A company leases panel-working machines to joineries and shopfitters, builds them itself and keeps them running with its own fitters. It needs a CNC machining centre with an edgebander, which routs, drills and edges wooden panels of any outline in one clamping. Its customers now carry each shaped panel to a second machine and lose the datum on the way.

One operator loads long panels from the front and sets up the table. The machine works two shifts in wood dust. Angle heads must be able to cut into an edge from any direction. A 300 mm extraction hose comes down from a travelling carrier overhead; air arrives at 6 bar through G1/2.

The maker is a steel-fabrication and machining shop. Its press brake folds 4.5 m at most, and it has nobody for hand scraping. It will build 30 machines a year.

| Need | Target or limit |
|---|---|
| Working field | 6000 x 1400 mm |
| Panel thickness | up to 100 mm |
| Edging tape | 0.4 to 3 mm thick, up to 60 mm high |
| Longest edge in one strip | round the largest panel, 1 mm tape |
| Routing | 6 kW at 16,000 rpm |
| Tools | HSK-F63, up to 6 kg and 150 mm long; 16 on board |
| Vertical drilling | 10 drills or more, 32 mm pitch |
| Traverse along both sides of the field | 70 m/min, 2.5 m/s² |
| Routed contour | within 0.2 mm |
| Panel's underside above floor | 900 to 1100 mm |
| Connected load | 32 kW, 400 V three-phase |
| Mass | 10 t |
| Floor with guards, door shut | 13.5 x 6 m |
| Safety | EN ISO 19085-3 |
| Build cost | EUR 180,000 |

## Design

**What the field and the tape demand**

The largest panel has an edge of 2 x (6000 + 1400) = 14.8 m, so the edging head must carry that much tape and turn more than once round. For pressing I allow 5 N per mm of tape height, or 300 N on a 60 mm tape. Routing loads are of the same order. The heavy loads come from moving the machine itself at 2.5 m/s².

**Keeping the front open within 13.5 m**

A moving table needs 12 m for itself and its travel, and about 13 m with two heads side by side. Guards then take it past the limit. A portal puts a leg and a rail between the operator and the table. I choose a fixed table and a column that travels behind it, with an arm reaching forward. The price is a cantilever.

Routing and edging units run on opposite flanks of the arm, 520 mm from its middle. On one flank they would block each other, and the arm would need another carriage width of 400 mm. That raises the sag by (2040/1640)³, or 1.9 times. With opposite flanks, the X stroke is 6000 + 1040 + 2 x 80 = 7200 mm.

**An arm that sags little**

The arm is a welded box, 340 x 340 mm, with 19.5 mm sides and floor and a 15 mm roof; its second moment is about 4.0 x 10⁸ mm⁴. The routing unit, estimated at 328 kg, hangs up to 1640 mm in front of the column. Bending alone gives 3220 x 1640³ / (3 x 210,000 x 4.0 x 10⁸) = 0.06 mm.

The same load lifts the rear X rail by 3.22 kN x 1675/650 = 8.3 kN. Size 45 guides are rated at 94.5 kN a carriage; four run on the front rail and two on the rear. The lift reaches the floor too, so each of the 23 levelling feet takes two M12 anchors.

The bed is welded from steel hollow sections, which keeps it well under 10 t. Its beams come in 4.5 m halves. Rail seats are welded on with 0.5 mm to spare, then ground, drilled and tapped in the finished weldment. Shoulders locate the front X rail, the rack and the lower Y rails, so nobody scrapes or shims.

**Driving 7.2 m and 2.1 m**

About 1760 kg moves along X. At 3 m/s², a fifth above the need, that takes 5.3 kN. The geared servo gives 150 Nm x 0.95 / 0.0405 m = 3.5 kN continuously and 10 kN at its peak, through a module 3 rack. At 320 rpm it reaches 81 m/min.

A Y screw of 40 mm lead must make 2000 turns a minute relative to its nut. Turning over 2620 mm at 40 mm diameter, it would whirl near 700 rpm on simple bearings and near 1600 rpm if clamped. So the screws stand still and the nuts turn, driven 40:60 by belt. An 8 Nm servo then gives 2π x 12 / 0.04 x 0.9 = 1.7 kN; the routing unit needs 328 x 3 = 1.0 kN.

Z1 has a 32 x 10 screw. Its 8 Nm servo gives 4.5 kN against about 1 kN of weight, and a 10 Nm brake holds it. The 440 mm stroke comes from the tool change: the spindle nose stands at 1405 mm and a stored tool's flange at 968 mm.

**Tools, drills and angle heads**

The spindle gives 4 Nm at 18,000 rpm. Eighteen forks stand on a 600 mm circle beside the column's rear end, and the routing unit collects a tool at the rear end of its travel. Twelve drills form an L at 32 mm pitch; each advances alone by air.

Three turning joints share one set of pieces: tool disc, angle-head ring and edging head. Each has a crossed roller bearing, a 90-tooth ring and a 26-tooth pinion. The servo's 32 Nm becomes 32 x 90/26 x 0.95 = 105 Nm at about 35 rpm.

**Edging round a corner**

A 500 mm coil beside the head's neck would sweep through the arm's carriage, and a tape led in from outside would twist as the head turns. So the coils ride on the saddle. A feed station there pushes the tape into a round store on the head and cuts it to length. The store is 170 mm across and should hold about 17 m of 1 mm tape.

The head turns about its pressure roller, so the pressing force makes no turning moment. Its range is 540 degrees, right round a panel and over the joint.

A straight knife would need 3 x 60 x 40 N/mm² = 7.2 kN for the thickest tape. Raked at 10 degrees it needs 3² x 40 / (2 tan 10°) = 1.0 kN, within the 1.17 kN of a 50 mm air cylinder.

Glue stands in a heated sump under the pot. Grooves at the foot of the glue roller lift it, and the surplus runs back. Thin stainless spacers hold the hot parts off the head.

**A table set by hand**

Motors on eight consoles would strain the cost aim, so the operator slides them, and air-released clamps hold them. Each pod seals about 109 x 59 mm; at 0.07 N/mm² it holds with 450 N. Six rails lift a panel clear of the pods while it is loaded.

The operator stands on safety mats to do this. A mat takes the torque off the drives and cuts the moving units' valves, but leaves the table its air and the glue its heat. Even braked with its full 10 kN, the column needs 1.33 x 1760 / 10,000 = 0.23 s to stop. ISO 13855 then asks for 1600 x 0.23 + 1200 = 1570 mm from the mats' front edge to the hood, and there are 1300 mm, so the running column could strike someone. Before release the mats must reach further forward, by a depth to be worked out from the measured stopping time and from the longer arm that the angle heads need; the floor limit leaves 0.7 m for it. The fence at both their ends now stops 260 mm behind their front edge, and must come as far forward as they do, so that nobody steps in from the side. None of this is in the model yet: it still has the shallow mats, the short fence and the present arm, with its Y rails and screws.

**Keeping chips moving**

Two snouts face cutter and drills and end 15 mm above a 100 mm panel. Their 160 mm trunk carries about 0.54 m³/s at 28 m/s, while the 300 mm main needs 1.38 m³/s for 20 m/s. Twelve slots in the duct's tapered end let in the rest.

**What thirty a year allows**

Nothing here pays for moulds or patterns. Frames are sawn, laser-cut and welded; guards are folded within 4.5 m; carriages and slides are aluminium plate, drilled and milled; rollers and axles are turned. Guides, screws, servos, spindle, boring head, valves and pumps are bought, so the fitters can replace them from stock.

**Cables, assembly and service**

Six keyed plugs at the bed's end meet the cabinet. One energy chain runs between the bed's two guide beams, and two lie on the arm. The edging head's main lead passes through its hollow neck; a second winds round it.

The bed is welded, ground, levelled and anchored first. Table, saddle, column and arm follow, then carriages, spindle and duct. The edging head is built on a bench and hung next; the tape station, the fence and the mats come last. The X servo lifts out through a shaft in the arm, and the X stops unscrew so that the carriages can leave their rails.

**Check against the brief**

- Field: met. With a 1400 mm panel against the rear pins, the spindle passes the front edge by 32 mm, so cutters there may be 64 mm across at most. Against the left side pins, the edging head passes the panel's end by 33 mm, which is just its roller's radius of 30 mm and a 3 mm tape.
- Thickness: met at 100 mm, with 15 mm under the snouts.
- Tape: the guides take 0.4 to 3 mm and 60 mm height; cutting and bonding the thickest are to be tested.
- One strip: 17 m against 14.8 m, to be tested. Of 3 mm tape the store holds only a third of that length, so large panels then get joints.
- Routing: met, 6.7 kW at 16,000 rpm.
- Tools: met, 18 places, HSK-F63, 6 kg, 150 mm. Angle heads turn through 360 degrees, but the same 32 mm is too little for one to cut into the front edge of a panel 1400 mm deep; there the need is missed. Before release the arm, with its Y rails and screws, must reach further forward, by a length to be worked out from the longest angle head and its cutter; every 100 mm adds about a fifth to the arm's sag. Past the right end of a 6000 mm panel against the left pins the spindle has 127 mm; whether the same head can work there must still be checked.
- Drills: met, 12.
- Traverse: met, 80 m/min and 3 m/s² on both axes.
- Contour: to be tested; 0.06 mm covers the arm's bending only.
- Panel height: met, 1000 mm.
- Connected load: met, about 32 kW at 400 V.
- Mass: met, about 8 t.
- Floor: to be checked. It is 12.2 x 5.3 m now, but the deeper mats take at least 0.27 m of the 0.7 m left, and their response time and the longer arm take more; the control cabinet stands apart and isn't counted.
- Air and extraction: met, G1/2 and 300 mm.
- EN ISO 19085-3: missed while the mats are too shallow; the rest is to be tested.
- Cost: not costed. Hand-set consoles, air-driven lifts, shared turning joints and the absence of moulds serve it.

Two trade-offs remain. The edging head has its full turn only when lowered and clear of the tape station; raised, it keeps to -40 to 110 degrees. And the routing unit brings an estimated 442 J to its end stop, above the absorber's 320 J for regular use but within its 900 J for an emergency.

design.py (build123d, millimetres) builds the pieces and their assembly, and ends with product, the parts list, where each made piece names the folder of its shop programs. Its other words: bodies: what moves as one, the first standing still; joins: how the copies of a body hold; joints: a tree, each at 0 in the pose drawn; stops: copies that meet at the end of a range; couples: gears, screws, belts and cables; cables: drawn only; order: each copy with the way it comes from, and how far; show: about six seconds of the product at work; stands: false if it is held, hung or bolted down; mounted: what a wall, door or bench holds; yearly: how many are made in a year; spec: the ratings, loads, sizes and flows of such a product; drives: what moves each axis; tools: tool points with their payload. Part 1 of 7:

FILE: design.py
"""Travelling-cantilever CNC machining centre with a contour edgebander, working field 6000 x 1400."""

import math
from collections import namedtuple
from contextlib import contextmanager

from build123d import *


UP, DOWN, LEFT, RIGHT, FRONT, REAR = (0, 0, 1), (0, 0, -1), (-1, 0, 0), (1, 0, 0), (0, -1, 0), (0, 1, 0)
SIDES = (-1, 1)

# ---- Standard parts
PITCH = {3: 0.5, 4: 0.7, 5: 0.8, 6: 1, 8: 1.25, 10: 1.5, 12: 1.75, 16: 2, 20: 2.5}
CLEARANCE = {3: 3.4, 4: 4.5, 5: 5.5, 6: 6.6, 8: 9, 10: 11, 12: 13.5, 16: 17.5}
COUNTERBORE = {4: 8.5, 5: 9.5, 6: 11, 8: 15, 10: 18, 12: 20}
CAP_HEAD = {3: (5.5, 2.5), 4: (7, 3), 5: (8.5, 4), 6: (10, 5), 8: (13, 6), 10: (16, 8), 12: (18, 10), 16: (24, 14)}  # ISO 4762: head, socket
BUTTON_HEAD = {4: (7.6, 2.2, 2.5), 5: (9.5, 2.75, 3), 6: (10.5, 3.3, 4)}  # ISO 7380: head, height, socket
KEYS = {16: (5, 2.3), 19: (6, 2.8), 20: (6, 2.8), 32: (10, 3.3)}  # DIN 6885, by shaft: width, depth in the hub
HUBS = {16: (30, 12, 5, 5), 32: (56, 20, 8, 10)}  # of pinions, by shaft: diameter, length, and the set screw's size and length
WASHERS = {6: (6.4, 12, 1.6), 8: (8.4, 16, 1.6), 12: (13, 24, 2.5)}  # ISO 7089: bore, outside, thickness
NUTS = {4: (7, 3.2), 8: (13, 6.8), 12: (18, 10.8), 20: (30, 18)}  # ISO 4032: across flats, height
RIVET_NUT = (9, 13)
PRESS, SEAT_OVER, SLIP, PILOT_PLAY, LEAD_IN = 0.02, 0.01, 0.02, 0.04, 0.5  # off a tight bore; on a ground bearing seat; in a keyed bore; off a pilot
BEARINGS = {6002: (15, 20.4, 32, 9), 6205: (25, 33.6, 52, 15)}  # sealed on both sides: bore, inner ring, outside, width
ARM_DOWEL_IN, DISC_DOWEL_IN, POT_DOWEL_IN, DIAMOND_OVER = 16, 11, 6, 0.03  # so deep they are pressed in; the second of each pair is a diamond pin, so much over its hole

Guide = namedtuple("Guide", "width height waist screw grip top gap block_w block_l holes thread deep")
GUIDE_45 = Guide(45, 38, 33, 12, 21, 70, 9.5, 86, 171, (40, 30), 10, 17)
GUIDE_30 = Guide(28, 26, 20.5, 8, 14, 45, 6, 60, 97, (20, 20), 8, 10)
GUIDE_25 = Guide(23, 22, 16.6, 6, 13, 40, 5.5, 48, 84, (17.5, 17.5), 6, 8)
Rail = namedtuple("Rail", "guide length count pitch")  # a screw in every hole; long rails and the rack are sold in butted lengths
X_RAIL, Y_RAIL, CONSOLE_RAIL = Rail(GUIDE_45, 8400, 80, 105), Rail(GUIDE_30, 2600, 33, 80), Rail(GUIDE_25, 6040, 50, 120)  # the console rails only bear down, and are ordered with twice the usual pitch
Z1_RAIL, Z2_RAIL, DRILL_RAIL = Rail(GUIDE_25, 780, 13, 60), Rail(GUIDE_25, 540, 9, 60), Rail(GUIDE_25, 320, 5, 60)
GROUND = 0.5  # comes off the seats of guides and off the column's flanges, on the slideway grinder, once the weldment is straight

Servo = namedtuple("Servo", "flange length pilot neck shaft bolt screw")  # pilot, neck and shaft: diameter, reach from the flange
X_SERVO = Servo(140, 360, (110, 18), (70, 56), (32, 114), 58, 10)
AXIS_SERVO = Servo(115, 265, (95, 3), (30, 16), (19, 50), 46, 8)
GEAR_SERVO = Servo(76, 220, (60, 18), (30, 28), (16, 60), 30, 5)
SERVO_FLANGE_T = 12
RING_BORE, RING_PITCH, RING_D, RING_T, RING_CIRCLES = 80, 124, 165, 22, (97, 148)  # bolted crossed roller bearing
RING_RECESS, RING_PLAY, RING_SPIGOT, RING_PINS, DISC_DOWEL = 3, 0.1, (74, 4), (70, 3), (10, 30)  # its seat in the plate and the play there; bore and length of the gear's spigot; radius and count of the gear's pin holes

Gear = namedtuple("Gear", "module teeth width")
X_PINION, RING_GEAR, RING_PINION = Gear(3, 27, 36), Gear(2, 90, 17), Gear(2, 26, 17)
BACKLASH = 0.04  # taken off each tooth, in modules
RING_CENTRES = RING_GEAR.module * (RING_GEAR.teeth + RING_PINION.teeth) / 2
BELT_PITCH, BELT_W, PULLEY_W = 5, 25, 32
SMALL_PULLEY, LARGE_PULLEY = 40, 60  # teeth
Y_BELT, Z_BELT = (LARGE_PULLEY, SMALL_PULLEY, 140, 224.435), (SMALL_PULLEY, SMALL_PULLEY, 100, 150)  # teeth of both pulleys and of the belt, centres
BELT_SHIFT = (-9, 3)  # each motor slides in to take its belt, and out to tension it

# ---- Bed: x from the middle of the field, y from the front wall, z from the floor
BED_HALF = 4500
WALL_T, WALL_LOW, WALL_LEDGE = 3, 155, 45
CROSS_SECTION, CROSS_Y, CROSS_Z = (160, 120, 8), (40, 2400), (120, 240)
CROSS_X = [1460 * k for k in range(-3, 4)]
FOOT_Y, FOOT_PLATE, FOOT_THREAD = (120, 1740, 2320), (120, 20), 20  # under the front beam and under both guide beams
FOOT_ANCHOR, FOOT_ANCHOR_PITCH, FOOT_RIM = 12, 88, 18  # two floor anchors hold each foot down
TABLE_SECTION, TABLE_Y, TABLE_Z = (200, 500, 8), (103, 1397), 740  # the front beam is the duct of the table's vacuum, air and 24 V lines
GUIDE_SECTION, GUIDE_Y, GUIDE_Z = (200, 400, 10), (1740, 2320), 640
END_PLATE_T = 6
CONSOLE_SEAT, X_SEAT, RACK_SEAT = (6000, 50, 20 - GROUND), (4200, 70, 25 - GROUND), (4000, 60, 40 - GROUND)
X_SHOULDER, Y_SHOULDER = (4000, 10 - GROUND, 8), (2600, 10 - GROUND, 5)  # the front X rail, the rack and the lower Y rails are pushed against them
X_RAIL_Y, RACK_SEAT_Y = (1695, 2345), 1800
RACK_Y, RACK_SIZE, RACK_TEETH, RACK_SCREWS = 1827, 29, 848, (64, 125)  # pitch line; count and pitch
X_RAIL_Z, RACK_Z = GUIDE_Z + X_SEAT[2], GUIDE_Z + RACK_SEAT[2]
X_STOP, X_STOP_FOOT, X_STOP_GAP, X_GUSSET = (25, 140, 145), (230, 25), 8420, (200, 15, 135)  # screwed on, so that the blocks can leave their rail
ABSORBER_D, ABSORBER_L, ABSORBER_STROKE, ABSORBER_OUT, ABSORBER_NUT = 64, 226, 100, 60, (76, 10)  # its body stands so far out of the stop
CHUTE, CHUTE_W, CHUTE_H = [(-4426, 290), (-4530, 186)], 516, 60  # its lip scrapes the belt
AIR_UNIT_AT, AIR_WAY = (2320, 470), (2190, 590)  # y and z on the plug plate
GUARD_Z, GUARD_T = (640, 900), 2
CHIP_Y, CHIP_W, DRUM_D, DRUM_Z, DRUM_JOURNAL, DRUM_END = 750, 500, 80, 300, 25, 20
DRUM_BRACKET, DRUM_BRACKET_GAP, TAKE_UP = (160, 12, 120), 580, 20
CHIP_LENGTH, CHIP_T, CHIP_BELT_T, SLOPE_Z = 4290, 3, 3, (350, 610, 660)
TROUGH_Y, X_TROUGH = 2030, (200, 100, 3)
ELBOW_X, ELBOW_Z = [1320 + 125 * k for k in range(4)], 575
MAT_GLAND_X, MAT_GLAND_Z = {-1: (-570, -470), 1: [2140 + 95 * k for k in range(4)]}, 360
WALL_CAP_AT, WALL_CAP = (1775, 565), (50, 56)  # closes a spare hole
WALL_EDGE_X, WALL_EDGE_Z = (3000, 3450, 3565, 3680), 715
SHELF_X, SHELF_Y, SHELF_T = (BED_HALF + END_PLATE_T, 5060), (40, 1580), 10
PUMP_X, PUMP_Y = 4750, (420, 1200)
MANIFOLD_X, DESK_X = 4110, 3310
LINE_WAY_D, SIDE_LINE_D, SIDE_LINE_AT, AIR_LINE_X = 52, 18, (3040, 700), 2780  # ways of the lines that lie in the front beam

# ---- Table
FIELD_X = [2150 + 240 * k for k in range(4)]
CONSOLE_W, CONSOLE_H, CONSOLE_Y, CONSOLE_LOW = 150, 100, (-215, 1490), TABLE_Z + CONSOLE_SEAT[2] + GUIDE_25.top
CONSOLE_Z = (CONSOLE_LOW, CONSOLE_LOW + CONSOLE_H)
CONSOLE_ROOMS, CONSOLE_FLOOR, CONSOLE_ROOF = [(-67, -34), (-28, 28), (34, 67)], 10, 6  # vacuum that holds the pods, screws, vacuum that holds the panel
BOX_W, BOX_Y, BOX_Z, BOX_T = 160, (-250, -125), (CONSOLE_Z[1] - 168, CONSOLE_Z[1] + 2), 2
HOSE_Y = -185
POD, POD_Y = (125, 75, 100), [-60 + 140 * k for k in range(11)]
PORT_D, PORT_L, BALL_D, BALL_PROUD = 10, 10, 6, 1.2  # ball valves, M10 x 1: a pod presses in the two balls that it stands on
POD_ROOMS, POD_LIP, POD_PLAY = [(-68, 26), (34, 68)], (5, 8), 0.3  # one under the pod for each circuit; the lips that guide it
PIN_CYLINDER, PIN_BORE, PIN_ROD, PIN_STROKE, PIN_TOP = (36, 56, 137), 25, 16, 100, 884
PIN_Y, LIFT_Y, SIDE_PIN_Y, BUFFER_Y = 1462, (330, 1000), (240, 1100), 150
LOADING_RAIL, LOADING_Y = (20, 30), (200, 1150)
STOP_PIN, ROD_OUT = (20, 40), 6
SIDE_BAR_X, SIDE_BAR_Y, SIDE_STRIP = 3150, (52, 1490), (60, 40)
TABLE_BUFFER = (40, 40, 8, 23)  # diameter, length, thread, stud
RAIL_STOP_L, CLAMP_L, END_CAP_T, VALVE_H = 40, 31, 5, 41

# ---- Column and arm: x from the arm's middle
ARM_X, X_RANGE = 890, (-4490, 2710)  # spindle and edging head each reach past both ends of the field
SADDLE_HALF, SADDLE_Y, SADDLE_T = 420, (1630, 2420), 40 - 2 * GROUND
SADDLE_Z = (X_RAIL_Z + GUIDE_45.top, X_RAIL_Z + GUIDE_45.top + SADDLE_T)
X_BLOCK_X = ((-330, -110, 110, 330), (-330, 330))  # the front rail carries the cantilever
PINION_Y = RACK_Y + X_PINION.module * X_PINION.teeth / 2
X_MOTOR_PLATE, MOTOR_SHAFT, SHAFT_LAP = (146, 230, 20), (170, 230), 25  # the X servo is lifted out through a shaft in the arm
ARM_HALF, ARM_Y, ARM_Z = 170, (-200, 2420), (1180, 1520)
COLUMN_Y, COLUMN_T, COLUMN_FLANGE_T = (1660, 2400), 15, 25 - GROUND
COLUMN_Z = (SADDLE_Z[1] + COLUMN_FLANGE_T, ARM_Z[0] - COLUMN_FLANGE_T)
ARM_SIDE_T, ARM_FLOOR_T, ARM_ROOF_T, RIB_T = 20 - GROUND, 20 - GROUND, 15, 15
COLUMN_FOOT_HALF, FOOT_WINDOW, HATCH, CABLE_WAY_D = 240, 260, (200, 240), 130
RIB_Y = [450, 1060, 1660]
CABLE_WAY_Y, SIDE_WAY = 2200, (2240, 870)
ANCHOR_HALF, ANCHOR_TOP, ANCHOR_T = 183, 1720, 25
Y_JOURNAL, ARM_DOWEL, DOWEL_ROOM = 30, (12, 28), 0.5  # the arm's pins are shut in blind holes, with that room at each end
Y_STOP, Y_BUFFER_Z = (70, 100, 190), 1685  # the buffer meets the nut bracket between the runs of the belt
Y_BUFFER_D, Y_BUFFER_PITCH, Y_BUFFER_L, Y_BUFFER_STROKE, Y_BUFFER_OUT = 33, 1.5, 110, 30, 33  # a shock absorber; its body stands so far out of the stop
Y_BUFFER_ROD, Y_BUFFER_HEAD, Y_BUFFER_NUT = 10, (28, 12), (45, 7)
Y_BUFFER_TIP = Y_BUFFER_OUT + Y_BUFFER_STROKE + Y_BUFFER_HEAD[1]
NOSE_Y, NOSE_Z, NOSE_T, NOSE_CAP_H = -245, (1170, 1740), 2, 56
Y_RAIL_Z, Y_BLOCK_Y = (1208, 1492), 120
Y_SCREW_X, Y_SCREW_Z, Y_SCREW_D, Y_LEAD = 148, 1590, 40, 40
CHAIN_DECK, CHAIN_DECK_Y, CHAIN_DECK_Z, TROUGH_POST_Y = (160, 55, 2), (ARM_Y[0] + 1, 1700), NOSE_Z[1] + NOSE_T, (-110, 850, 1450)  # level with the nose's cap, which the chains run onto
CHAIN_LOOP_Y = {-1: 330, 1: 850}  # each loop's middle, which ends its travel over the nose
CAM_STRIP, CAM_STRIP_AT = (1920, 14, 6), (810, 1256)
Y_CAM, Y_CAM_AT = (250, 20, 12), [(365, 1400), (1950, 1426)]  # so thick that the switches don't see the arm beside them
SENSOR_GAP = 3  # from each proximity switch to its cam

# ---- Tool disc
TOOL_X, TOOL_PLACES, TOOL_CIRCLE, DISC_Y = 520, 18, 300, 2450
DISC_D, DISC_T, DISC_PLATE_Z, FORK_T, FORK_SCREW, FORK_PEG = 480, 12, (871, 891), 8, 212, (7, 6)
HSK_FLANGE, HSK_TAPER, HSK_GROOVE = (63, 26), (38, 25), (55, 14)  # HSK-F63: diameter and length; the groove's diameter and depth below the face
TOOL_L = 150

# ---- Both carriages: x outward from the arm's middle, y along the arm from the carriage's middle
ROUTER_Y, Y1_RANGE, EDGER_Y, Y2_RANGE = 1170, (-1150, 980), 2200, (-2185, 0)
CARRIAGE_X, CARRIAGE_HALF, CARRIAGE_LOW = (215, 245), 200, 1165
NUT_BRACKET_X, NUT_BRACKET_HALF, NUT_BRACKET_Z, NUT_D = (85, 215), 35, (1526, 1725, 1878), 100
Y_MOTOR_FACE, Y_PULLEY_FACE = 20, 38
Z_RAIL_Y, Z_RAIL_LOW = 120, 1200
CHAIN_BRACKET_T, CHAIN_END = 15, (40, 2100)
CONTROL_BOX = (130, 300, 400)
GLAND_D, GLAND_BORE, GLAND_Y = 60, 24, 80  # in the box's floor
ROOF_WAY_D, ROOF_WAY_Y = 24, (-110, 40)  # for the motors' leads
INLET_Z, LEAD_D, LEAD_Y, LEAD_Z = 350, 16, 125, 230  # cable entries in the box's back
BOARD, BOARD_AT = (110, 80, 1.6), (12, 0, 270)

ROUTER_TOP, RISER, Z1_RANGE = 2040, 40, (-440, 0)
Z_SCREW_X, Z_SCREW_D, Z_LEAD, Z_SCREW_LOW = 285, 32, 10, 1395
Z_HEAD_X, Z_HEAD_T, Z_PULLEY_Z = (195, 375), 25, 2112
Z_STOOL, STOOL_LEGS, STOOL_T = (124, 180), (38, 62), 12
Z_SLIDE_X, Z_SLIDE_Y, Z_SLIDE_Z, Z1_BLOCK_Z = (325, 350), (-160, 380), (1460, 1990), (1690, 1930)
Z_NUT_BACK, Z_NUT_Z, Z_FOOT_Z = Z_SCREW_X - 32, (1880, 1930), (Z_SCREW_LOW - 35, Z_SCREW_LOW)
Z_NUT_W, Z_NUT_BUFFER_AT = 170, (275, 65)  # two buffers under the nut block meet the foot, 5 below the end of the travel
SPINDLE_HALF, SPINDLE_Z, NOSE_D, SPINDLE_NOSE = 75, (1515, 1900), 72, 1405
CHEEK_Y, CHEEK_Z, CHEEK_T = 90, (1530, 1870), 30
C_PLATE_T = 20
DRILL_RAIL_Y, DRILL_RAIL_Z, DRILL_BLOCK_Z, DRILL_STROKE = (190, 330), 1630, 1730, 200
DRILL_PLATE_X, DRILL_PLATE_Z = (390, 410), (1465, 1800)
DRILL_CASE_X, DRILL_CASE_Y, DRILL_CASE_Z = (410, 648), (125, 395), (1465, 1570)
DRILL_PITCH, DRILL_CORNER = 32, (450, 165)
DRILLS = [(DRILL_CORNER[0], DRILL_CORNER[1] + DRILL_PITCH * k) for k in range(7)] + [(DRILL_CORNER[0] + DRILL_PITCH * k, DRILL_CORNER[1]) for k in range(1, 6)]
DRILL_PINION_D, DRILL_MOTOR_L = 48, 240
DRILL_MOTOR = (DRILLS[4][0] + (DRILL_PITCH + DRILL_PINION_D) / 2, DRILLS[4][1])
QUILL_D, QUILL_PISTON, QUILL_STROKE, QUILL_OUT, BIT_SHANK = 20, (27, 10), 45, 40, (10, 22)  # each spindle is a piston in its own turning sleeve
HOOD_X, HOOD_Y, HOOD_Z, HOOD_T, HOOD_ROOF_X = (245, 900), (-740, 560), (1160, 1520), 2, 660
HOOD_BEAM, HOOD_WAY_Y = (40, 30, 3), (-200, 405)  # the tube that carries the hood; the roof's opening for spindle and boring head
SNOUT, SNOUT_END = (150, 2), 1190  # cut at 45 degrees, its mouth faces the cutter and its tip passes over the highest workpiece
CURTAIN, CURTAIN_Z = (640, 2, 177), 1180
DUST_X, DUST_Y, DUST_TOP, BRANCH_Z = 770, (-90, 270), (2010, 1740), 2440
POST, POST_AT, POST_FOOT_T = (100, 100, 4), (282, -127), 12
DUCT_X, DUCT_Y, DUCT_Z, DUCT_T = (200, 500), (-230, 1320), (2660, 2980), 2
DUCT_TAPER, DUCT_TIP, DUCT_LIP, TIP_LIP = 720, 70, 10, 20
BLEED_SLOT, BLEED_Y = 20, [1290 - 30 * k for k in range(12)]  # air let in at the tip keeps the chips moving in duct and main
COLLAR, COLLAR_Y = (400, 80), 500
PIPE_D, PIPE_L, PIPE_TURN, ELBOW_R = 300, 370, 30, 380
DUST_D, TRUNK_D, BRANCH_ANGLE, BRANCH_L, CUFF = 120, 160, 30, 190, 40
MAIN_HOSE, MAIN_HOSE_TURN = [(CUFF, 240, -120), (540, 380, 116), (800, 0, 0)], 226  # straight, then radius and angle of a bend

EDGER_TOP, Z2_RANGE, Z2_BLOCK_Z = 1750, (0, 200), (1295, 1455)
C2_RANGE = (-270, 270)  # right round a panel and over the joint; at the tape station the head stays at 0 and backs off before it turns; raised, it keeps to -40 to 110, clear of its carriage
EDGER_SLIDE_X, EDGER_SLIDE_HALF, EDGER_SLIDE_Z = (285, 310), 180, (1250, 1509)
SHELF_END, GUSSET_Y, GUSSET_T = 640, 165, 15
LIFT_AT, LIFT_PLATE_T = (345, -110), 25
MAST_T, EDGER_BOX_AT = 12, (130, 1720)
HEAD_Z, HEAD_PLATE_T, HEAD_GAP = 1105, 15, 120  # the head's own zero is the underside of its top plate
NECK, NECK_FLANGE, NECK_WAY = (76, 6), (114, 12), (25, 110)
NECK_COIL = (80, 4.75, (175, 315))  # the spiral lead round the neck: radius, turns, and its ends above the head's zero
ROLLER_Z, MAIN_ROLLER_D, SMALL_ROLLER_D, TYRE_T = (-107, -40), 60, 30, (6, 4)
SHOULDER_L = 70
TAPE_Y, TAPE_GAP, TAPE_T, AIR_STROKE = -31, 0.4, 1, 8
GLUE_X, KNIFE_X, FEED_X = 140, 183, 220
CUTTER_W, CUTTER_Y, CUTTER_STROKE = 64, (38, 58, 70, 121), 20  # from the tape: fronts of knife holder, cylinder plate and cylinder, and its back
KNIFE_T, KNIFE_Z, KNIFE_TIP, KNIFE_RAKE, KNIFE_BEVEL = 4, (12, 78), 5.5, 10, 25
ANVIL, TAPE_WAY, LEDGE, SHEAR_GAP = (15, 30, 84), (12.5, 77.5), 5, 0.05  # the gap is set on the anvil's screws
ROLLER_Y = (SMALL_ROLLER_D + TAPE_GAP) / 2
FOLLOWER_AT, PANEL_ANGLE = (-50, -10), -35  # along and across the panel's edge, which it meets after 5 of its 8 stroke
POT_X, POT_Y, POT_Z, POT_SILL, WEIR_Z = (112, 168), (-108, -33), (-122, -42), -107.5, -62  # the glue stands behind the roller up to the weir
SUMP_X, SUMP_Y, SUMP_Z, SUMP_WALL, SUMP_FLOOR = (84, 176), (-168, -18), (-170, -130), 8, 15  # it holds 0.2 l, and takes back all that runs off the roller
RISER_D, RISER_Y, OVERFLOW_D, OVERFLOW_Y, ISLAND_Y = 14, -68, 22, -90, -78
PUMP_D, PUMP_ROOT, PUMP_NECK, PUMP_LEAD, PUMP_GROOVE, PUMP_Z, PUMP_JOURNAL = 20, 14, 13, 16, 6, (-153, -130), 9  # two left-hand grooves lift 0.7 ml a turn
HEATER, HEATER_X, POT_DOWEL, POT_DOWELS, PROBE_AT = (10, 80), (104, 156), (6, 20), [(118, -58), (162, -58)], (135, -118)
HOPPER_AT, HOPPER_D, HOPPER_TOP, HOPPER_NECK, HOPPER_BORE, DOSER = (158, -128), 120, 140, (30, 12), 24, (70, 40, 25)  # 0.8 l of granules
LAMP, LAMP_PAD_T, TAPE_SENSOR = (30, 36, 95), 10, (18, 34, 105)
STORE_FEED_AT, STORE_D, STORE_X, STORE_WALL, STORE_H, STORE_MOUTH = (165, 125), 170, 53, 10, 75, 17  # 17 m of tape coil up in it
TURN_X, TURN_R, TURN_T, TURN_Z, TURN_END, FLAP_DIP = 222, 40, 0.5, (-112, -72), 70, 1.5  # the strip that leads the tape from the store round to the feed
TURN_BLOCK, STORE_GUIDE_X = (16, 60), 225
TURN_BACK_T, TURN_BACKED = 2, 50  # the sheet behind the strip, and the angle of the flap's bend that it covers
HEAD_POSTS = [(70, 75), (200, -92), (228, 80)]
SPROCKET, SPROCKET_TIP, CHAIN_Z, CROSS_PIN, CROSS_PIN_Z = 12, 34, -30, (3, 20), 5
FEED_SCREW_Z = -12
HUB_D, PIN_D, AXLE_D, AXLE_COLLAR, BUSH = 16, 8, 15, 20, (8, 12, 12)
SPACER_POST = (25, 11)  # outside, bore

# ---- Tape station and coil magazines, on the saddle
OUTRIGGER_X, OUTRIGGER_Y, OUTRIGGER_T = (245, 1480), (2065, 2195), 40
STATION_X, STATION_Y, STATION_Z, STATION_LEG_X = (805, 1270), (1956, 2302), 955, (960, 1200)
TAPE_H, COIL, COIL_PILOT, COIL_FACE, COIL_COLLAR = 23, (110, 500), 75, 15, (110, 19)
HIGHEST_TAPE, CIRCLIP_ROOM = 60, 45  # hubs and guide rollers take that tape, and are bored out over their upper bearing
KNIFE_GUARD, KNIFE_GUARD_X, STATION_SENSOR_X = (120, 338, 2), 871, 978
STATION_FEED_X, STATION_TAPES, STATION_KNIVES = 900, (EDGER_Y + TAPE_Y, EDGER_Y + TAPE_Y - 80), (45, -45)
STATION_POSTS = [(x, y) for x in (945, 1245) for y in (2020, 2240)]
BRAKE_RADIUS, BRAKE_D = 100, 16
COIL_X, COIL_REACH, COIL_TILT, COIL_PLATE_D, COIL_PLATE_T = (640, 1400), 760, 30, 640, 5  # each coil lies in one plane with its lane, so that the tape only bends flat
COIL_ARM, COIL_ARM_TOP, GUIDE_ROLLER_X, GUIDE_ROLLER_D, ROLLER_RIM = (20, 45), 900, (1345, 1455), COIL[0], 5  # a roller bends the tape no tighter than its coil does

# ---- Fence and mats
FENCE_POST, FENCE_H, LOW_FENCE_H, FENCE_LOW, FENCE_TUBE = (60, 60, 3), 1800, 880, 190, (30, 30, 2)
MESH_WIRE, MESH_PITCH = 4, (60, 400)
FENCE_BASE, FENCE_SCREW_Z = (140, 8), (300, 760, 1650)
WALL_PITCH, WALL_PANELS, FENCE_SHEET_T = 1840, 6, 1.5  # the rear wall's posts
FENCE_AT = [(-4480, -60), (-4480, -1560), (-5980, -1560), (-5980, -580), (-5980, 1380), (-5980, 3340), *((-5000 + WALL_PITCH * k, 3340) for k in range(WALL_PANELS + 1))]
FENCE_AT += [(FENCE_AT[-1][0], y) for y in (1380, 400, -580, -1560)] + [(FENCE_AT[-1][0] - 1500, y) for y in (-1560, -60)]  # the right end, with its door, runs along the mats to the bed as the left does
WALL_POSTS, DOOR_POST, LOW_POSTS = range(7, 7 + WALL_PANELS), len(FENCE_AT) - 5, (0, len(FENCE_AT) - 1)
DOOR_GAP, DOOR_HINGE, DOOR_HINGE_Z, DOOR_SWING, LOCK, LOCK_Z = 10, (16, 80), (450, 1450), 90, (40, 42, 190), 1000
MAT, MAT_Y, MAT_X = (1100, 1390, 14), -1155, [-3800 + 1100 * k for k in range(8)]
MAT_TRIM = (4400, 60)


# ================================================================ Features
LOW = (Align.CENTER, Align.CENTER, Align.MIN)
HIGH = (Align.CENTER, Align.CENTER, Align.MAX)
CUT = Mode.SUBTRACT


def mid(pair):
    return (pair[0] + pair[1]) / 2


def span(pair):
    return pair[1] - pair[0]


def about(size, middle=0):
    return (middle - size / 2, middle + size / 2)


def row(count, pitch, middle=0):
    return [middle + (k - (count - 1) / 2) * pitch for k in range(count)]


def ring(radius, count, z=0, start=0, centre=(0, 0)):
    turns = [math.radians(start + 360 * k / count) for k in range(count)]
    return [(centre[0] + radius * math.cos(a), centre[1] + radius * math.sin(a), z) for a in turns]


def corners(dx, dy, z=0, centre=(0, 0)):
    return [(centre[0] + i * dx, centre[1] + j * dy, z) for i in SIDES for j in SIDES]


def facing(point, way, along=None):
    """A place at that point whose z is the given way."""
    return Location(Plane(origin=point, x_dir=along, z_dir=way))


def dowel_pair(points, z, way):
    """The places of a round dowel and of its diamond pin."""
    first, second = (Vector(*point[:2], z) for point in points[:2])
    return facing(first, way, second - first), facing(second, way, first - second)


def block(x, y, z, mode=Mode.ADD):
    with Locations((min(x), min(y), min(z))):
        Box(abs(span(x)), abs(span(y)), abs(span(z)), align=Align.MIN, mode=mode)


def pegs(points, way, d, length, mode=Mode.ADD):
    with Locations(*[facing(p, way) for p in points]):
        Cylinder(d / 2, length, align=LOW, mode=mode)


def holes(points, way, d, depth):
    pegs(points, way, d, depth, CUT)


def rod(d, z, at=(0, 0), mode=Mode.ADD):
    pegs([(*at, min(z))], UP, d, abs(span(z)), mode)


def bore(d, z, at=(0, 0)):
    rod(d, z, at, CUT)


def across(axis, at):
    """The sketch plane square to an axis. Its coordinates are y z for X, z x for Y, and x y for Z."""
    return {"X": Plane.YZ, "Y": Plane.ZX, "Z": Plane.XY}[axis].offset(at)


def slab(axis, ends, outline, radius=0, mode=Mode.ADD):
    """An outline with rounded corners, extruded along an axis."""
    with BuildSketch(across(axis, min(ends))) as face:
        Polygon(*outline, align=None)
        if radius:
            fillet(face.vertices(), radius)
    extrude(face.sketch, abs(span(ends)), dir=across(axis, 0).z_dir, mode=mode)


def plate(axis, ends, a, b, radius=0, mode=Mode.ADD):
    slab(axis, ends, [(a[0], b[0]), (a[1], b[0]), (a[1], b[1]), (a[0], b[1])], radius, mode)


def slots(points, d, travel, z, turn=0, axis="Z"):
    """Long holes, by which a piece is set."""
    plane = across(axis, min(z))
    with BuildSketch(plane) as face:
        with Locations(*[tuple(plane.to_local_coords(p))[:2] for p in points]):
            SlotCenterToCenter(travel, d, rotation=turn)
    extrude(face.sketch, abs(span(z)), dir=plane.z_dir, mode=CUT)


def hexagon(flats, z, mode=Mode.ADD):
    slab("Z", z, [p[:2] for p in ring(flats / math.sqrt(3), 6)], mode=mode)


def box_section(axis, ends, size, centre=(0, 0)):
    w, h, wall = size
    plate(axis, ends, about(w, centre[0]), about(h, centre[1]), 2 * wall)
    plate(axis, ends, about(w - 2 * wall, centre[0]), about(h - 2 * wall, centre[1]), wall, CUT)


def turned(outline, place=Location(), mode=Mode.ADD):
    """An outline of radius and height, revolved about the place's z."""
    with BuildSketch(Plane.XZ) as half:
        Polygon(*outline, align=None)
    add(place * Solid.revolve(half.sketch.face(), 360, Axis.Z), mode=mode)


def seats(points, way, d, depth):
    """Bores for bearings and pilots, each with a lead-in."""
    r = d / 2
    for point in points:
        turned([(0, 0), (r + LEAD_IN, 0), (r, LEAD_IN), (r, depth), (0, depth)], facing(point, way), CUT)


def blind_holes(points, way, d, depth):
    """Drilled and reamed to that depth; they end in the drill's point."""
    for point in points:
        turned([(0, 0), (d / 2, 0), (d / 2, depth), (0, depth + 0.3 * d)], facing(point, way), CUT)


def sleeve(inside, d, z, chamfer=0):
    r, R, c = inside / 2, d / 2, chamfer
    turned([(r + c, z[0]), (R - c, z[0]), (R, z[0] + c), (R, z[1] - c), (R - c, z[1]), (r + c, z[1]), (r, z[1] - c), (r, z[0] + c)] if c else [(r, z[0]), (R, z[0]), (R, z[1]), (r, z[1])])


def folded(axis, ends, line, t, radius=None):
    """Sheet of thickness t, bent at a radius of t if no other is given. The line is the face that has the metal on its left."""
    points = [Vector(*p) for p in line]
    runs = [(b - a).normalized() for a, b in zip(points, points[1:])]
    lefts = [Vector(-r.Y, r.X) for r in runs]
    mitres = [lefts[0], *((a + b) / (1 + a.dot(b)) for a, b in zip(lefts, lefts[1:])), lefts[-1]]
    back = [p + m * t for p, m in zip(points, mitres)]
    with BuildSketch(across(axis, min(ends))) as section:
        Polygon(*points, *back[::-1], align=None)
        for k in range(1, len(points) - 1):
            inner, outer = (back[k], points[k]) if runs[k - 1].cross(runs[k]).Z > 0 else (points[k], back[k])
            for corner, more in ((inner, 0), (outer, t)):
                fillet(section.vertices().sort_by_distance(corner)[0], (radius or t) + more)
    extrude(section.sketch, abs(span(ends)), dir=across(axis, 0).z_dir)


def channel(axis, ends, a, b, t):
    """A folded U with its floor at b[0], between the outer faces a."""
    line = [(a[0], b[1]), (a[0], b[0]), (a[1], b[0]), (a[1], b[1])]
    folded(axis, ends, line if b[1] > b[0] else line[::-1], t)


def tray(x, y, depth, t):
    """A sheet on z = 0 with its four edges folded up."""
    channel("X", (x[0] + 2 * t, x[1] - 2 * t), y, (0, depth), t)
    folded("Y", (y[0] + 2 * t, y[1] - 2 * t), [(depth, x[1]), (0, x[1]), (0, x[0]), (depth, x[0])], t)


def toothed(gear, z=0):
    """Involute teeth of 20 degrees, one of them on x."""
    m, n, angle = gear.module, gear.teeth, math.radians(20)
    r, root, tip = m * n / 2, m * n / 2 - 1.25 * m, m * n / 2 + m
    base = r * math.cos(angle)

    def flank(k, side, q):
        roll = math.acos(min(1, base / q))
        half = (math.pi / 2 - BACKLASH) / n + math.tan(angle) - angle - math.tan(roll) + roll
        return q * math.cos(math.tau * k / n + side * half), q * math.sin(math.tau * k / n + side * half), z

    radii, edges = (max(base, root), r, tip), []
    for k in range(n):
        edges += [Edge.make_line(flank(k, -1, tip), flank(k, 1, tip)), Edge.make_line(flank(k, 1, root), flank(k + 1, -1, root))]
        for side in SIDES:
            edges.append(Edge.make_three_point_arc(*(flank(k, side, q) for q in radii)))
            if base > root:
                edges.append(Edge.make_line(flank(k, side, root), flank(k, side, base)))
    extrude(Face(Wire(edges)), gear.width, dir=UP)


def meshing(driver, turn, follower, toward):
    """The turn of a gear that lies in that direction from its mate."""
    return toward + 180 + 180 / follower.teeth + (toward - turn) * driver.teeth / follower.teeth


def keyed_bore(d, z, play=0):
    width, depth = KEYS[d]
    bore(d + play, z)
    block((0, d / 2 + depth), about(width), z, CUT)


def key(d, z):
    width, depth = KEYS[d]
    block((0, d / 2 + depth - 0.7), about(width - 0.02), z)


def ribbed(path, normal, d, pitch):
    """A spiral hose along a flat path."""
    count = round(path.length / pitch) * 2
    planes = [Plane(origin=path @ (k / count), x_dir=normal, z_dir=path % (k / count)) for k in range(count + 1)]
    add(Solid.make_loft([Wire.make_circle(d / 2 + 2 + pitch / 5 * (k % 2), p) for k, p in enumerate(planes)], ruled=True))
    add(Solid.make_loft([Wire.make_circle(d / 2 + 0.2, p) for p in planes[::2]], ruled=True), mode=CUT)


# A screwed joint is described once. Its seats lie in the joint's face, with z toward the heads.
Bolts = namedtuple("Bolts", "size length grip seats sunk kind")


def bolts(size, length, grip, out, points, sunk=0, kind="Screw"):
    return Bolts(size, length, grip, [facing(p, out) for p in points], sunk, kind)


def buttons(size, length, grip, out, points):
    return bolts(size, length, grip, out, points, kind="Button screw")


def carried(joint, *places):
    """The joint of a piece, as it lies once the piece is at those places."""
    return joint._replace(seats=[place * seat for place in places for seat in joint.seats])


def seen_from(place, joint):
    return carried(joint, place.inverse())


def clear(*joints):
    for joint in joints:
        with Locations(*joint.seats):
            Cylinder(CLEARANCE[joint.size] / 2, joint.grip, align=LOW, mode=CUT)
        if joint.sunk:
            with Locations(*[seat * Pos(0, 0, joint.grip) for seat in joint.seats]):
                Cylinder(COUNTERBORE[joint.size] / 2, joint.sunk, align=LOW, mode=CUT)


def tap(through, *joints):
    """Threads right through a wall of that thickness."""
    for joint in joints:
        with Locations(*joint.seats):
            Cylinder(joint.size / 2, through, align=HIGH, mode=CUT)


def pass_through(through, *joints):
    """Plain holes in a wall that has nuts behind it."""
    for joint in joints:
        with Locations(*joint.seats):
            Cylinder(CLEARANCE[joint.size] / 2, through, align=HIGH, mode=CUT)


def behind(joint, depth):
    """The places of its nuts."""
    return [seat * Pos(0, 0, -depth) * Rot(180, 0, 0) for seat in joint.seats]


def tap_blind(*joints):
    """Threads two pitches longer than the screws need, drilled three pitches deeper still."""
    for joint in joints:
        r, pitch = joint.size / 2, PITCH[joint.size]
        core, depth = round(joint.size - pitch, 1) / 2, math.ceil(joint.length - joint.grip + 2 * pitch)
        floor = depth + math.ceil(3 * pitch)
        with BuildSketch(Plane.XZ) as half:
            Polygon((0, 0), (0, -floor - 0.36 * core), (core, -floor), (core, -depth), (r, -depth), (r, 0), align=None)
        with Locations(*joint.seats):
            add(Solid.revolve(half.sketch.face(), 360, Axis.Z), mode=CUT)


def thread(male, d, a, b, pitch=None):
    return {"male": male, "d": d, "pitch": pitch or PITCH[d], "from": [round(v, 3) for v in a], "to": [round(v, 3) for v in b]}


def threads(depth, *joints):
    return [thread(False, j.size, seat.position, (seat * Pos(0, 0, -depth)).position) for j in joints for seat in j.seats]


def rail_bolts(rail, length, packing=0):
    """Screws of a rail that lies along x on z = 0, or on a packing of that thickness."""
    g = rail.guide
    return bolts(g.screw, length, g.grip + packing, UP, [(x, 0, -packing) for x in row(rail.count, rail.pitch)], g.height - g.grip)


def block_bolts(guide, length=0, grip=0, sunk=0):
    return bolts(guide.thread, length, grip, UP, corners(*guide.holes, guide.top), sunk)


def servo_bolts(servo, length, packing=0):
    return bolts(servo.screw, length, SERVO_FLANGE_T + packing, DOWN, corners(servo.bolt, servo.bolt, packing))


# ================================================================ Places and screwed joints
# ---- Bed
TABLE_FRONT, TABLE_REAR = TABLE_Y[0] - TABLE_SECTION[0] / 2, TABLE_Y[1] + TABLE_SECTION[0] / 2
HALVES = [Pos(side * BED_HALF / 2, 0, 0) for side in SIDES]
WALL_BOLTS = {side: buttons(6, 12, WALL_T, UP, [(x, 30, TABLE_Z) for x in row(6, 850, side * BED_HALF / 2)]) for side in SIDES}
WALL_EDGE_BOLTS = buttons(6, 12, WALL_T, FRONT, [(x, WALL_T, WALL_EDGE_Z) for x in WALL_EDGE_X])
GUARD_BOLTS = buttons(6, 12, GUARD_T, REAR, [(x, TABLE_REAR, 708) for x in row(5, 1050)])
FEET = [(x, y) for x in CROSS_X for y in FOOT_Y] + [(SHELF_X[1] - 70, y) for y in (SHELF_Y[0] + 80, SHELF_Y[1] - 80)]
CONSOLE_RAILS = [Pos(0, y, TABLE_Z + CONSOLE_SEAT[2]) for y in TABLE_Y]
CONSOLE_RAIL_BOLTS = rail_bolts(CONSOLE_RAIL, 25)
X_RAILS = [Pos(0, y, X_RAIL_Z) for y in X_RAIL_Y]
X_RAIL_BOLTS = rail_bolts(X_RAIL, 40)
RACK_AT = Pos(0, RACK_Y, RACK_Z)
RACK_BOLTS = bolts(8, 35, 20, UP, [(x, -16, 0) for x in row(*RACK_SCREWS)], RACK_SIZE - 20)
X_STOPS = [Pos(side * X_STOP_GAP / 2, GUIDE_Y[0], GUIDE_Z) * Rot(0, 0, 90 - 90 * side) for side in SIDES]
ABSORBER_AT = facing((0, 0, mid(SADDLE_Z) - GUIDE_Z), LEFT)
X_STOP_BOLTS = bolts(16, 40, X_STOP_FOOT[1], UP, [(x, side * 22, 0) for x in (60, 130, 200) for side in SIDES])
DRUMS = [facing((x, CHIP_Y, DRUM_Z), FRONT, RIGHT) for x in (CROSS_X[0], CROSS_X[-1])]
DRUM_BEARINGS = [Rot(0, 90 + 90 * side, 0) * Pos(0, 0, DRUM_BRACKET_GAP / 2 + DRUM_BRACKET[1]) for side in SIDES]
DRUM_BEARING_BOLTS = bolts(12, 40, 14, UP, [(side * 49.5, 0, 0) for side in SIDES])
BELT_MOTOR_AT = DRUMS[0] * Pos(0, 0, DRUM_BRACKET_GAP / 2 + 80)
BELT_MOTOR_BOLTS = bolts(8, 20, 10, REAR, [(x, CROSS_Z[1] - DRUM_Z, z) for x in (-58, 58) for z in (12, 68)])
PUMPS = [Pos(PUMP_X, y, CROSS_Z[0] + SHELF_T) for y in PUMP_Y]
PUMP_BOLTS = bolts(8, 30, 20, UP, corners(170, 220))
MANIFOLD_AT, DESK_AT = Pos(MANIFOLD_X, 120, TABLE_Z), Pos(DESK_X, 115, TABLE_Z)
LINE_WAYS = {side: MANIFOLD_AT * Pos(side * 60, 0, 0) for side in SIDES}
MANIFOLD_BOLTS = bolts(6, 16, 8, UP, corners(165, 45))
KEYS_AT = facing((0, 3.75, 102.5), (0, -110, 85), RIGHT)
DESK_BOLTS = bolts(5, 12, 4, UP, [(side * 55, 55, 0) for side in SIDES])
PLUG_AT = [facing((BED_HALF + END_PLATE_T, y, z), RIGHT, UP) for z in (330, 490) for y in row(3, 90, TROUGH_Y)]
PLUG_BOLTS, PLUG_WINDOW = bolts(4, 12, 6, UP, corners(65, 16)), (35, 112)  # size 24 B
AIR_UNIT_PLACE = facing((BED_HALF + END_PLATE_T, *AIR_UNIT_AT), RIGHT, REAR)
AIR_UNIT_BOLTS = bolts(6, 12, 5, UP, [(side * 30, 70, 0) for side in SIDES])
ELBOWS = {side: [facing((side * x, 0, ELBOW_Z), FRONT, RIGHT) for x in ELBOW_X] for side in SIDES}
GLANDS = {side: [facing((x, 0, MAT_GLAND_Z), FRONT, RIGHT) for x in MAT_GLAND_X[side]] for side in SIDES}
WALL_CAP_PLACE = facing((WALL_CAP_AT[0], 0, WALL_CAP_AT[1]), FRONT)
STOP_AT = [facing((4350, 0, 620), FRONT, RIGHT), *(facing((x, y - FENCE_POST[0] / 2, 1300), FRONT, RIGHT) for x, y in (FENCE_AT[1], FENCE_AT[WALL_POSTS[-2]]))]  # the third is where the coils are loaded
STOP_BOLTS = bolts(4, 12, 4, UP, [(-20, -27, 0), (20, 27, 0)])

# ---- Table
CONSOLE_BLOCKS = [Pos(0, y, CONSOLE_Z[0] - GUIDE_25.top) for y in TABLE_Y]
CONSOLE_BOLTS = carried(block_bolts(GUIDE_25, 16, CONSOLE_FLOOR), *CONSOLE_BLOCKS)
PORTS = [[(mid(room), y, CONSOLE_Z[1]) for room in CONSOLE_ROOMS[::2]] for y in POD_Y]
BOX_BOLTS = buttons(5, 8, BOX_T, UP, [(side * 17, -150, CONSOLE_Z[1]) for side in SIDES])
VALVE_BOLTS = bolts(5, 50, VALVE_H, DOWN, [(side * 50, HOSE_Y - 13, CONSOLE_Z[0]) for side in SIDES])
PIN_CYLINDER_BOLTS = bolts(5, 40, 31, RIGHT, [(0, side * 20, -62) for side in SIDES], 5)
PIN_CYLINDERS = [Pos(CONSOLE_W / 2, y, PIN_TOP) for y in (PIN_Y, *LIFT_Y)]
ROD_END = Pos(PIN_CYLINDER[0] / 2, 0, ROD_OUT)
LOADING_SEAT = 20
LOADING_BOLTS = bolts(6, 30, LOADING_SEAT + WASHERS[6][2], UP, [(0, y, 0) for y in LIFT_Y])
SIDE_BARS = {side: Pos(side * SIDE_BAR_X, 0, TABLE_Z) for side in SIDES}
SIDE_BAR_BOLTS = bolts(8, 20, CONSOLE_FLOOR, UP, [(0, y + dy, 0) for y in TABLE_Y for dy in (-25, 45)])
SIDE_STRIP_BOLTS = bolts(6, 40, SIDE_STRIP[1] - 8, UP, [(0, y, CONSOLE_H) for y in row(3, 500, mid(SIDE_BAR_Y))], 8)
SIDE_CYLINDERS = {side: [Pos(-side * CONSOLE_W / 2, y, PIN_TOP - TABLE_Z) * Rot(0, 0, 90 + 90 * side) for y in SIDE_PIN_Y] for side in SIDES}
BUFFER_Z = 820
BOX_AT = facing((0, BOX_Y[0], mid(BOX_Z)), REAR, RIGHT)
PODS = {-1: (3, 3, 3, 4), 1: (0, 1, 1, 1)}  # on each console, from the middle outward

# ---- Column and arm
X_BLOCKS = [Pos(x, y, X_RAIL_Z) for y, places in zip(X_RAIL_Y, X_BLOCK_X) for x in places]
SADDLE_BOLTS = carried(block_bolts(GUIDE_45, 55, SADDLE_T), *X_BLOCKS)
X_SERVO_AT = facing((0, PINION_Y, SADDLE_Z[1] + X_MOTOR_PLATE[2]), DOWN, RIGHT)
X_SERVO_BOLTS = carried(servo_bolts(X_SERVO, 30), X_SERVO_AT)
X_PLATE_BOLTS = bolts(12, 40, X_MOTOR_PLATE[2], UP, corners(45, 97, SADDLE_Z[1], (0, PINION_Y)))
COLUMN_BOLTS = bolts(16, 55, COLUMN_FLANGE_T, UP, [(side * 210, y, SADDLE_Z[1]) for side in SIDES for y in row(4, 160, mid(COLUMN_Y))])
ARM_BOLTS = bolts(16, 45, COLUMN_FLANGE_T, DOWN, [(side * 110, y, ARM_Z[0]) for side in SIDES for y in row(4, 200, mid(COLUMN_Y))])
ARM_DOWELS = [(-110, mid(COLUMN_Y) - 200), (110, mid(COLUMN_Y) + 200)]
HATCH_BOLTS = buttons(6, 12, 2, REAR, [(x, COLUMN_Y[1], z) for x in (-120, 120) for z in row(2, HATCH[1] + 40, mid(COLUMN_Z))])
SHAFT_BOLTS = buttons(6, 12, 2, UP, corners(MOTOR_SHAFT[0] / 2 + SHAFT_LAP / 2, 80, ARM_Z[1], (0, PINION_Y)))
ANCHOR_BOLTS = bolts(12, 40, ANCHOR_T, FRONT, [(x, 0, z) for x in (-110, 110) for z in (1245, 1460)])
NOSE_BOLTS = [buttons(5, 12, NOSE_T, (side, 0, 0), [(side * ANCHOR_HALF, -ANCHOR_T / 2, z) for z in (1300, 1500)]) for side in SIDES]
CAP_BOLTS = [buttons(5, 12, 2 * NOSE_T, (side, 0, 0), [(side * ANCHOR_HALF, -ANCHOR_T / 2, ANCHOR_TOP - 18)]) for side in SIDES]
Y_STOPS = [Pos(side * Y_SCREW_X, 0, 0) for side in SIDES]
Y_STOP_BOLTS = bolts(10, 45, ANCHOR_T, FRONT, [(0, 0, z) for z in (1545, 1650)])
Y_BUFFERS = [stop * facing((0, Y_STOP[1], Y_BUFFER_Z), REAR) for stop in Y_STOPS]
NOSE_AT = facing((0, NOSE_Y, mid(NOSE_Z)), REAR, RIGHT)
ANCHORS = [Pos(0, ARM_Y[0], 0), Pos(0, ARM_Y[1], 0) * Rot(0, 0, 180)]
Y_RAILS = {side: [facing((side * ARM_HALF, mid(ARM_Y), z), (side, 0, 0), REAR) for z in Y_RAIL_Z] for side in SIDES}
Y_RAIL_BOLTS = rail_bolts(Y_RAIL, 30)
CAM_STRIPS = {side: facing((side * ARM_HALF, *CAM_STRIP_AT), (side, 0, 0), REAR) for side in SIDES}
Y_CAMS = {side: [facing((side * ARM_HALF, y, z), (side, 0, 0), REAR) for y, z in Y_CAM_AT] for side in SIDES}
CAM_STRIP_BOLTS = buttons(4, 16, CAM_STRIP[2], UP, [(x, 0, 0) for x in row(4, 620)])
Y_CAM_BOLTS = buttons(4, 20, Y_CAM[2], UP, [(x, 0, 0) for x in row(2, 220)])
TROUGH_BOLTS = bolts(10, 240, CHAIN_DECK_Z - ARM_Z[1], UP, [(0, y, ARM_Z[1]) for y in TROUGH_POST_Y])
X_SENSORS, X_CAM, X_OVERRUN = [(340, 2250), (300, 2280)], (200, 20, 65), 10  # home, and the switch that cuts the drive past either end

# ---- Crossed roller bearing and gear servo. The bearing stands on z = 0, in a recess of its plate; the servo sits on the plate's other face.
RING_OUTER_BOLTS = bolts(5, 30, RING_T - 5.4, UP, ring(RING_CIRCLES[1] / 2, 10, 0, 18), 5.4)


def ring_inner_bolts(length, grip):
    return bolts(5, length, grip, UP, ring(RING_CIRCLES[0] / 2, 10, RING_T, 18))


RING_PLATE_Z = (RING_RECESS - C_PLATE_T, RING_RECESS)
RING_SERVO_AT = Pos(RING_CENTRES, 0, RING_PLATE_Z[0])
RING_SERVO_BOLTS = carried(servo_bolts(GEAR_SERVO, 25), RING_SERVO_AT)
RING_TEETH_Z = RING_PLATE_Z[0] + GEAR_SERVO.shaft[1] - RING_GEAR.width
RING_GEAR_Z = (RING_T, RING_TEETH_Z + RING_GEAR.width + 3)  # what it carries stands clear of the pinion
RING_PIN_AT = ring(*RING_PINS, RING_TEETH_Z)
DISC_AT = Pos(-TOOL_X, DISC_Y, DISC_PLATE_Z[1] - RING_RECESS) * Rot(0, 0, 90)
DISC_POST_BOLTS = bolts(10, 140, DISC_PLATE_Z[1] - SADDLE_Z[1], UP, corners(80, 80, SADDLE_Z[1] - DISC_AT.position.Z))
DISC_BOLTS = ring_inner_bolts(50, span(RING_GEAR_Z) + DISC_T)
FORKS = [Rot(0, 0, 360 / TOOL_PLACES * k + 180) * Pos(TOOL_CIRCLE, 0, RING_GEAR_Z[1] + DISC_T) for k in range(TOOL_PLACES)]
FORK_BOLTS = bolts(6, 20, FORK_T, UP, [(FORK_SCREW - TOOL_CIRCLE, side * 11, 0) for side in SIDES])
FORK_PEGS = [Pos(FORK_SCREW - TOOL_CIRCLE + 16, side * 15, 0) for side in SIDES]

# ---- Both carriages
Y_BLOCKS = [facing((ARM_HALF, side * Y_BLOCK_Y, z), RIGHT, REAR) for side in SIDES for z in Y_RAIL_Z]
CARRIAGE_BOLTS = carried(block_bolts(GUIDE_30, 30, 21, 9), *Y_BLOCKS)
NUT_BRACKET_BOLTS = bolts(10, 40, 19, RIGHT, [(CARRIAGE_X[0], side * 21, z) for side in SIDES for z in (1662, 1706)], 11)
Y_NUT_AT = facing((Y_SCREW_X, 0, Y_SCREW_Z), REAR, UP)
Y_NUT_BOLTS = bolts(8, 30, 12, DOWN, corners(46, 46, -NUT_BRACKET_HALF))
Y_PULLEY_BOLTS = bolts(6, 35, 25, UP, ring(28, 4, 0, 45), PULLEY_W - 25)
Y_SERVO_AT = Y_NUT_AT * Pos(Y_BELT[3], 0, Y_MOTOR_FACE)
Y_SERVO_BOLTS = carried(servo_bolts(AXIS_SERVO, 40), Y_SERVO_AT)
Y_SENSORS = {side: [facing((ARM_HALF + Y_CAM[2] + SENSOR_GAP, side * y, z), RIGHT) for y, (_, z) in zip((165, -165), Y_CAM_AT)] for side in SIDES}  # the upper one stays on its cam to the rear end of the travel
CHAIN_BRACKET_BOLTS = bolts(8, 30, CHAIN_BRACKET_T, FRONT, [(mid(CARRIAGE_X), -CARRIAGE_HALF, z) for z in (1600, 1720)])

BOX_BACK_BOLTS = bolts(6, 12, 2, RIGHT, [(0, y, z) for y in (-105, 105) for z in (45, 355)])
BOX_LID_BOLTS = bolts(4, 12, 2, RIGHT, [(CONTROL_BOX[0] - 2, y, z) for y in (-138, 138) for z in (12, 388)])
CONTROLLER_Z = (190, 290)
BOARD_PLACE = facing(BOARD_AT, RIGHT, REAR)
BOARD_BOLTS = bolts(3, 8, BOARD[2], UP, corners(BOARD[0] / 2 - 5, BOARD[1] / 2 - 5))
RELAY_PLACE = facing((10, -60, 130), RIGHT, UP)
RELAY_BOLTS = bolts(4, 12, 5, UP, [(side * 23.8, 0, 0) for side in SIDES])
EARTH_BOLT = bolts(4, 12, 2, UP, [(0, 0, 0)])
BOX_EARTH, HEAD_EARTH, LUG_END = facing((12, 100, 300), RIGHT, UP), Pos(40, 72, HEAD_PLATE_T), (18, 0, 2)
VALVE_TERMINAL_BOLTS = bolts(5, 20, 10, UP, [(side * 82, 0, 0) for side in SIDES])

# ---- Routing unit
Z1_RAILS = [facing((CARRIAGE_X[1] + RISER, side * Z_RAIL_Y, Z_RAIL_LOW + Z1_RAIL.length / 2), RIGHT, UP) for side in SIDES]
Z1_RAIL_BOLTS = rail_bolts(Z1_RAIL, 70, RISER)
Z1_BLOCKS = [facing((CARRIAGE_X[1] + RISER, side * Z_RAIL_Y, z), RIGHT, UP) for side in SIDES for z in Z1_BLOCK_Z]
Z_SLIDE_BOLTS = carried(block_bolts(GUIDE_25, 25, 18, 7), *Z1_BLOCKS)
Z_HEAD_TOP = ROUTER_TOP + Z_HEAD_T
Z_HEAD_BOLTS = bolts(10, 30, 14, UP, [(mid(CARRIAGE_X), y, ROUTER_TOP) for y in (-130, -40, 50, 150)], 11)
Z_BEARING_AT = Pos(Z_SCREW_X, 0, Z_HEAD_TOP)
Z_BEARING_BOLTS = bolts(6, 50, 28, UP, ring(29, 4, 0, 45))
Z_FOOT_BOLTS = bolts(8, 80, 66, RIGHT, [(CARRIAGE_X[1], side * y, mid(Z_FOOT_Z)) for side in SIDES for y in (40, 70)], 9)
Z_NUT_AT = Pos(Z_SCREW_X, 0, Z_NUT_Z[0]) * Rot(0, 0, 90)
Z_NUT_BOLTS = bolts(8, 30, 12, DOWN, ring(32.5, 4, 0, 45))
Z_NUT_BLOCK_BOLTS = bolts(8, 35, 16, RIGHT, [(Z_SLIDE_X[0], side * 44, z) for side in SIDES for z in (Z_NUT_Z[0] + 12, Z_NUT_Z[1] - 12)], 9)
Z_STOOL_H = Z_PULLEY_Z + AXIS_SERVO.shaft[1] - Z_HEAD_TOP
Z_SERVO_AT = facing((Z_SCREW_X, Z_BELT[3], Z_HEAD_TOP + Z_STOOL_H), DOWN, REAR)
Z_SERVO_BOLTS = servo_bolts(AXIS_SERVO, 30)
STOOL_BOLTS = bolts(8, 35, STOOL_T + WASHERS[8][2], DOWN, corners(40, mid((STOOL_LEGS[1], Z_STOOL[1] / 2)), Z_STOOL_H))
Z_BUFFER_AT = facing((330, POST_AT[1], ROUTER_TOP), DOWN)
Z_NUT_BUFFERS = bolts(*TABLE_BUFFER[2:], 0, DOWN, [(Z_NUT_BUFFER_AT[0], side * Z_NUT_BUFFER_AT[1], Z_NUT_Z[0]) for side in SIDES])
Z_SENSOR = facing((Z_NUT_BACK - SENSOR_GAP, 0, mid(Z_NUT_Z) + 10), LEFT)
SPINDLE_AT = Pos(TOOL_X, 0, 0)
CHEEK_W = TOOL_X - SPINDLE_HALF - Z_SLIDE_X[1]
SPINDLE_BOLTS = bolts(10, 130, CHEEK_W + 15, RIGHT, [(Z_SLIDE_X[1], side * CHEEK_Y, z) for side in SIDES for z in (1560, 1750, 1845)])
C1_AT = facing((TOOL_X, 0, SPINDLE_Z[0] + RING_PLATE_Z[0]), DOWN, FRONT)
C1_PLATE_BOLTS = bolts(8, 25, 8, UP, corners(64, 64, RING_PLATE_Z[0]), 12)
C1_GEAR_BOLTS = ring_inner_bolts(40, span(RING_GEAR_Z))
DRILL_RAILS = [facing((Z_SLIDE_X[1], y, DRILL_RAIL_Z), RIGHT, UP) for y in DRILL_RAIL_Y]
DRILL_RAIL_BOLTS = rail_bolts(DRILL_RAIL, 30)
DRILL_BLOCKS = [facing((Z_SLIDE_X[1], y, DRILL_BLOCK_Z), RIGHT, UP) for y in DRILL_RAIL_Y]
DRILL_PLATE_BOLTS = carried(block_bolts(GUIDE_25, 20, 13, 7), *DRILL_BLOCKS)
DRILL_CASE_BOLTS = bolts(8, 25, 11, LEFT, [(DRILL_PLATE_X[1], y, z) for y in (181, 341) for z in (DRILL_CASE_Z[0] + 15, DRILL_CASE_Z[1] - 15)], 9)
DRILL_NOSE, SLEEVE_Z = DRILL_CASE_Z[0] - QUILL_OUT, (DRILL_CASE_Z[0] + 5, DRILL_CASE_Z[1] - 15)
QUILL_ROOM_Z = (SLEEVE_Z[0] + 6, SLEEVE_Z[0] + 6 + QUILL_STROKE + QUILL_PISTON[1])
DRILL_GEAR_Z = (SLEEVE_Z[1] - 12, SLEEVE_Z[1])
BIT_SCREW_AT = facing((QUILL_D / 2, 0, DRILL_NOSE + 10), RIGHT)
DRILL_CYLINDER_AT = Pos(mid(DRILL_PLATE_X), mid(DRILL_RAIL_Y), DRILL_PLATE_Z[1])
DRILL_CYLINDER_BOLTS = bolts(6, 30, 15, RIGHT, [(Z_SLIDE_X[1] - mid(DRILL_PLATE_X), side * 42, z) for side in SIDES for z in (70, 170)])
HOOD_BOLTS = {side: buttons(6, 16, HOOD_T, RIGHT, [(HOOD_X[0], side * 187, z) for z in (1230, 1365, 1500)]) for side in SIDES}
HOOD_BEAM_BOLTS = bolts(8, 20, HOOD_BEAM[2], RIGHT, [(HOOD_X[0], y, CURTAIN_Z) for y in (-175, -75, 75, 175)], HOOD_BEAM[1] - HOOD_BEAM[2])
CURTAINS = [facing((HOOD_X[1], y, CURTAIN_Z), RIGHT, REAR) for y in row(2, span(HOOD_Y) / 2, mid(HOOD_Y))] + [
    facing((mid(HOOD_X), y, CURTAIN_Z), (0, side, 0), (-side, 0, 0)) for side, y in zip(SIDES, HOOD_Y)]
CURTAIN_BOLTS = buttons(4, 12, CURTAIN[1] + 3, UP, [(x, 0, 0) for x in row(3, 280)])
BACK_CURTAINS = [facing((HOOD_X[0] + HOOD_BEAM[1], y, CURTAIN_Z), RIGHT, REAR) for y in row(2, span(HOOD_Y) / 2 - 2, mid(HOOD_Y))]
NOZZLES = [Pos(DUST_X, y, HOOD_Z[1]) for y in DUST_Y]
NOZZLE_BOLTS = buttons(4, 12, 3, UP, ring(85, 3, 0, 90))
POST_BOLTS = bolts(8, 35, POST_FOOT_T, UP, corners(54, 61, Z_HEAD_TOP, POST_AT))
TIP_BOLTS = buttons(4, 12, DUCT_T, REAR, [(x, DUCT_Y[1] + DUCT_T, z) for x in row(2, DUCT_TIP - 10, DUCT_X[0] + DUCT_TIP / 2) for z in row(2, span(DUCT_Z) + TIP_LIP, mid(DUCT_Z))])
COLLAR_AT = facing((DUCT_X[0] - COLLAR[1], COLLAR_Y, mid(DUCT_Z)), RIGHT, REAR)
PIPE_AT = Pos(COLLAR_AT.position) * Rot(0, 0, 180 + PIPE_TURN)
ELBOW_AT = PIPE_AT * Pos(PIPE_L, 0, 0)
MAIN_HOSE_AT = ELBOW_AT * Pos(ELBOW_R, 0, ELBOW_R) * Rot(0, 0, MAIN_HOSE_TURN)
BRANCH_AT = Pos(DUST_X, mid(DUST_Y), BRANCH_Z)
ROUTER_BOX_AT = Pos(CARRIAGE_X[1] + 10, -620, 1700)
BOX_BRACKET_BOLTS = bolts(8, 30, 10, RIGHT, [(CARRIAGE_X[1], -180, z) for z in (1760, 1880, 2000)])
ROUTER_VALVES_AT = facing(ROUTER_BOX_AT.position - (0, 0, 80), RIGHT, REAR)

# ---- Edging unit
Z2_RAILS = [facing((CARRIAGE_X[1], side * Z_RAIL_Y, Z_RAIL_LOW + Z2_RAIL.length / 2), RIGHT, UP) for side in SIDES]
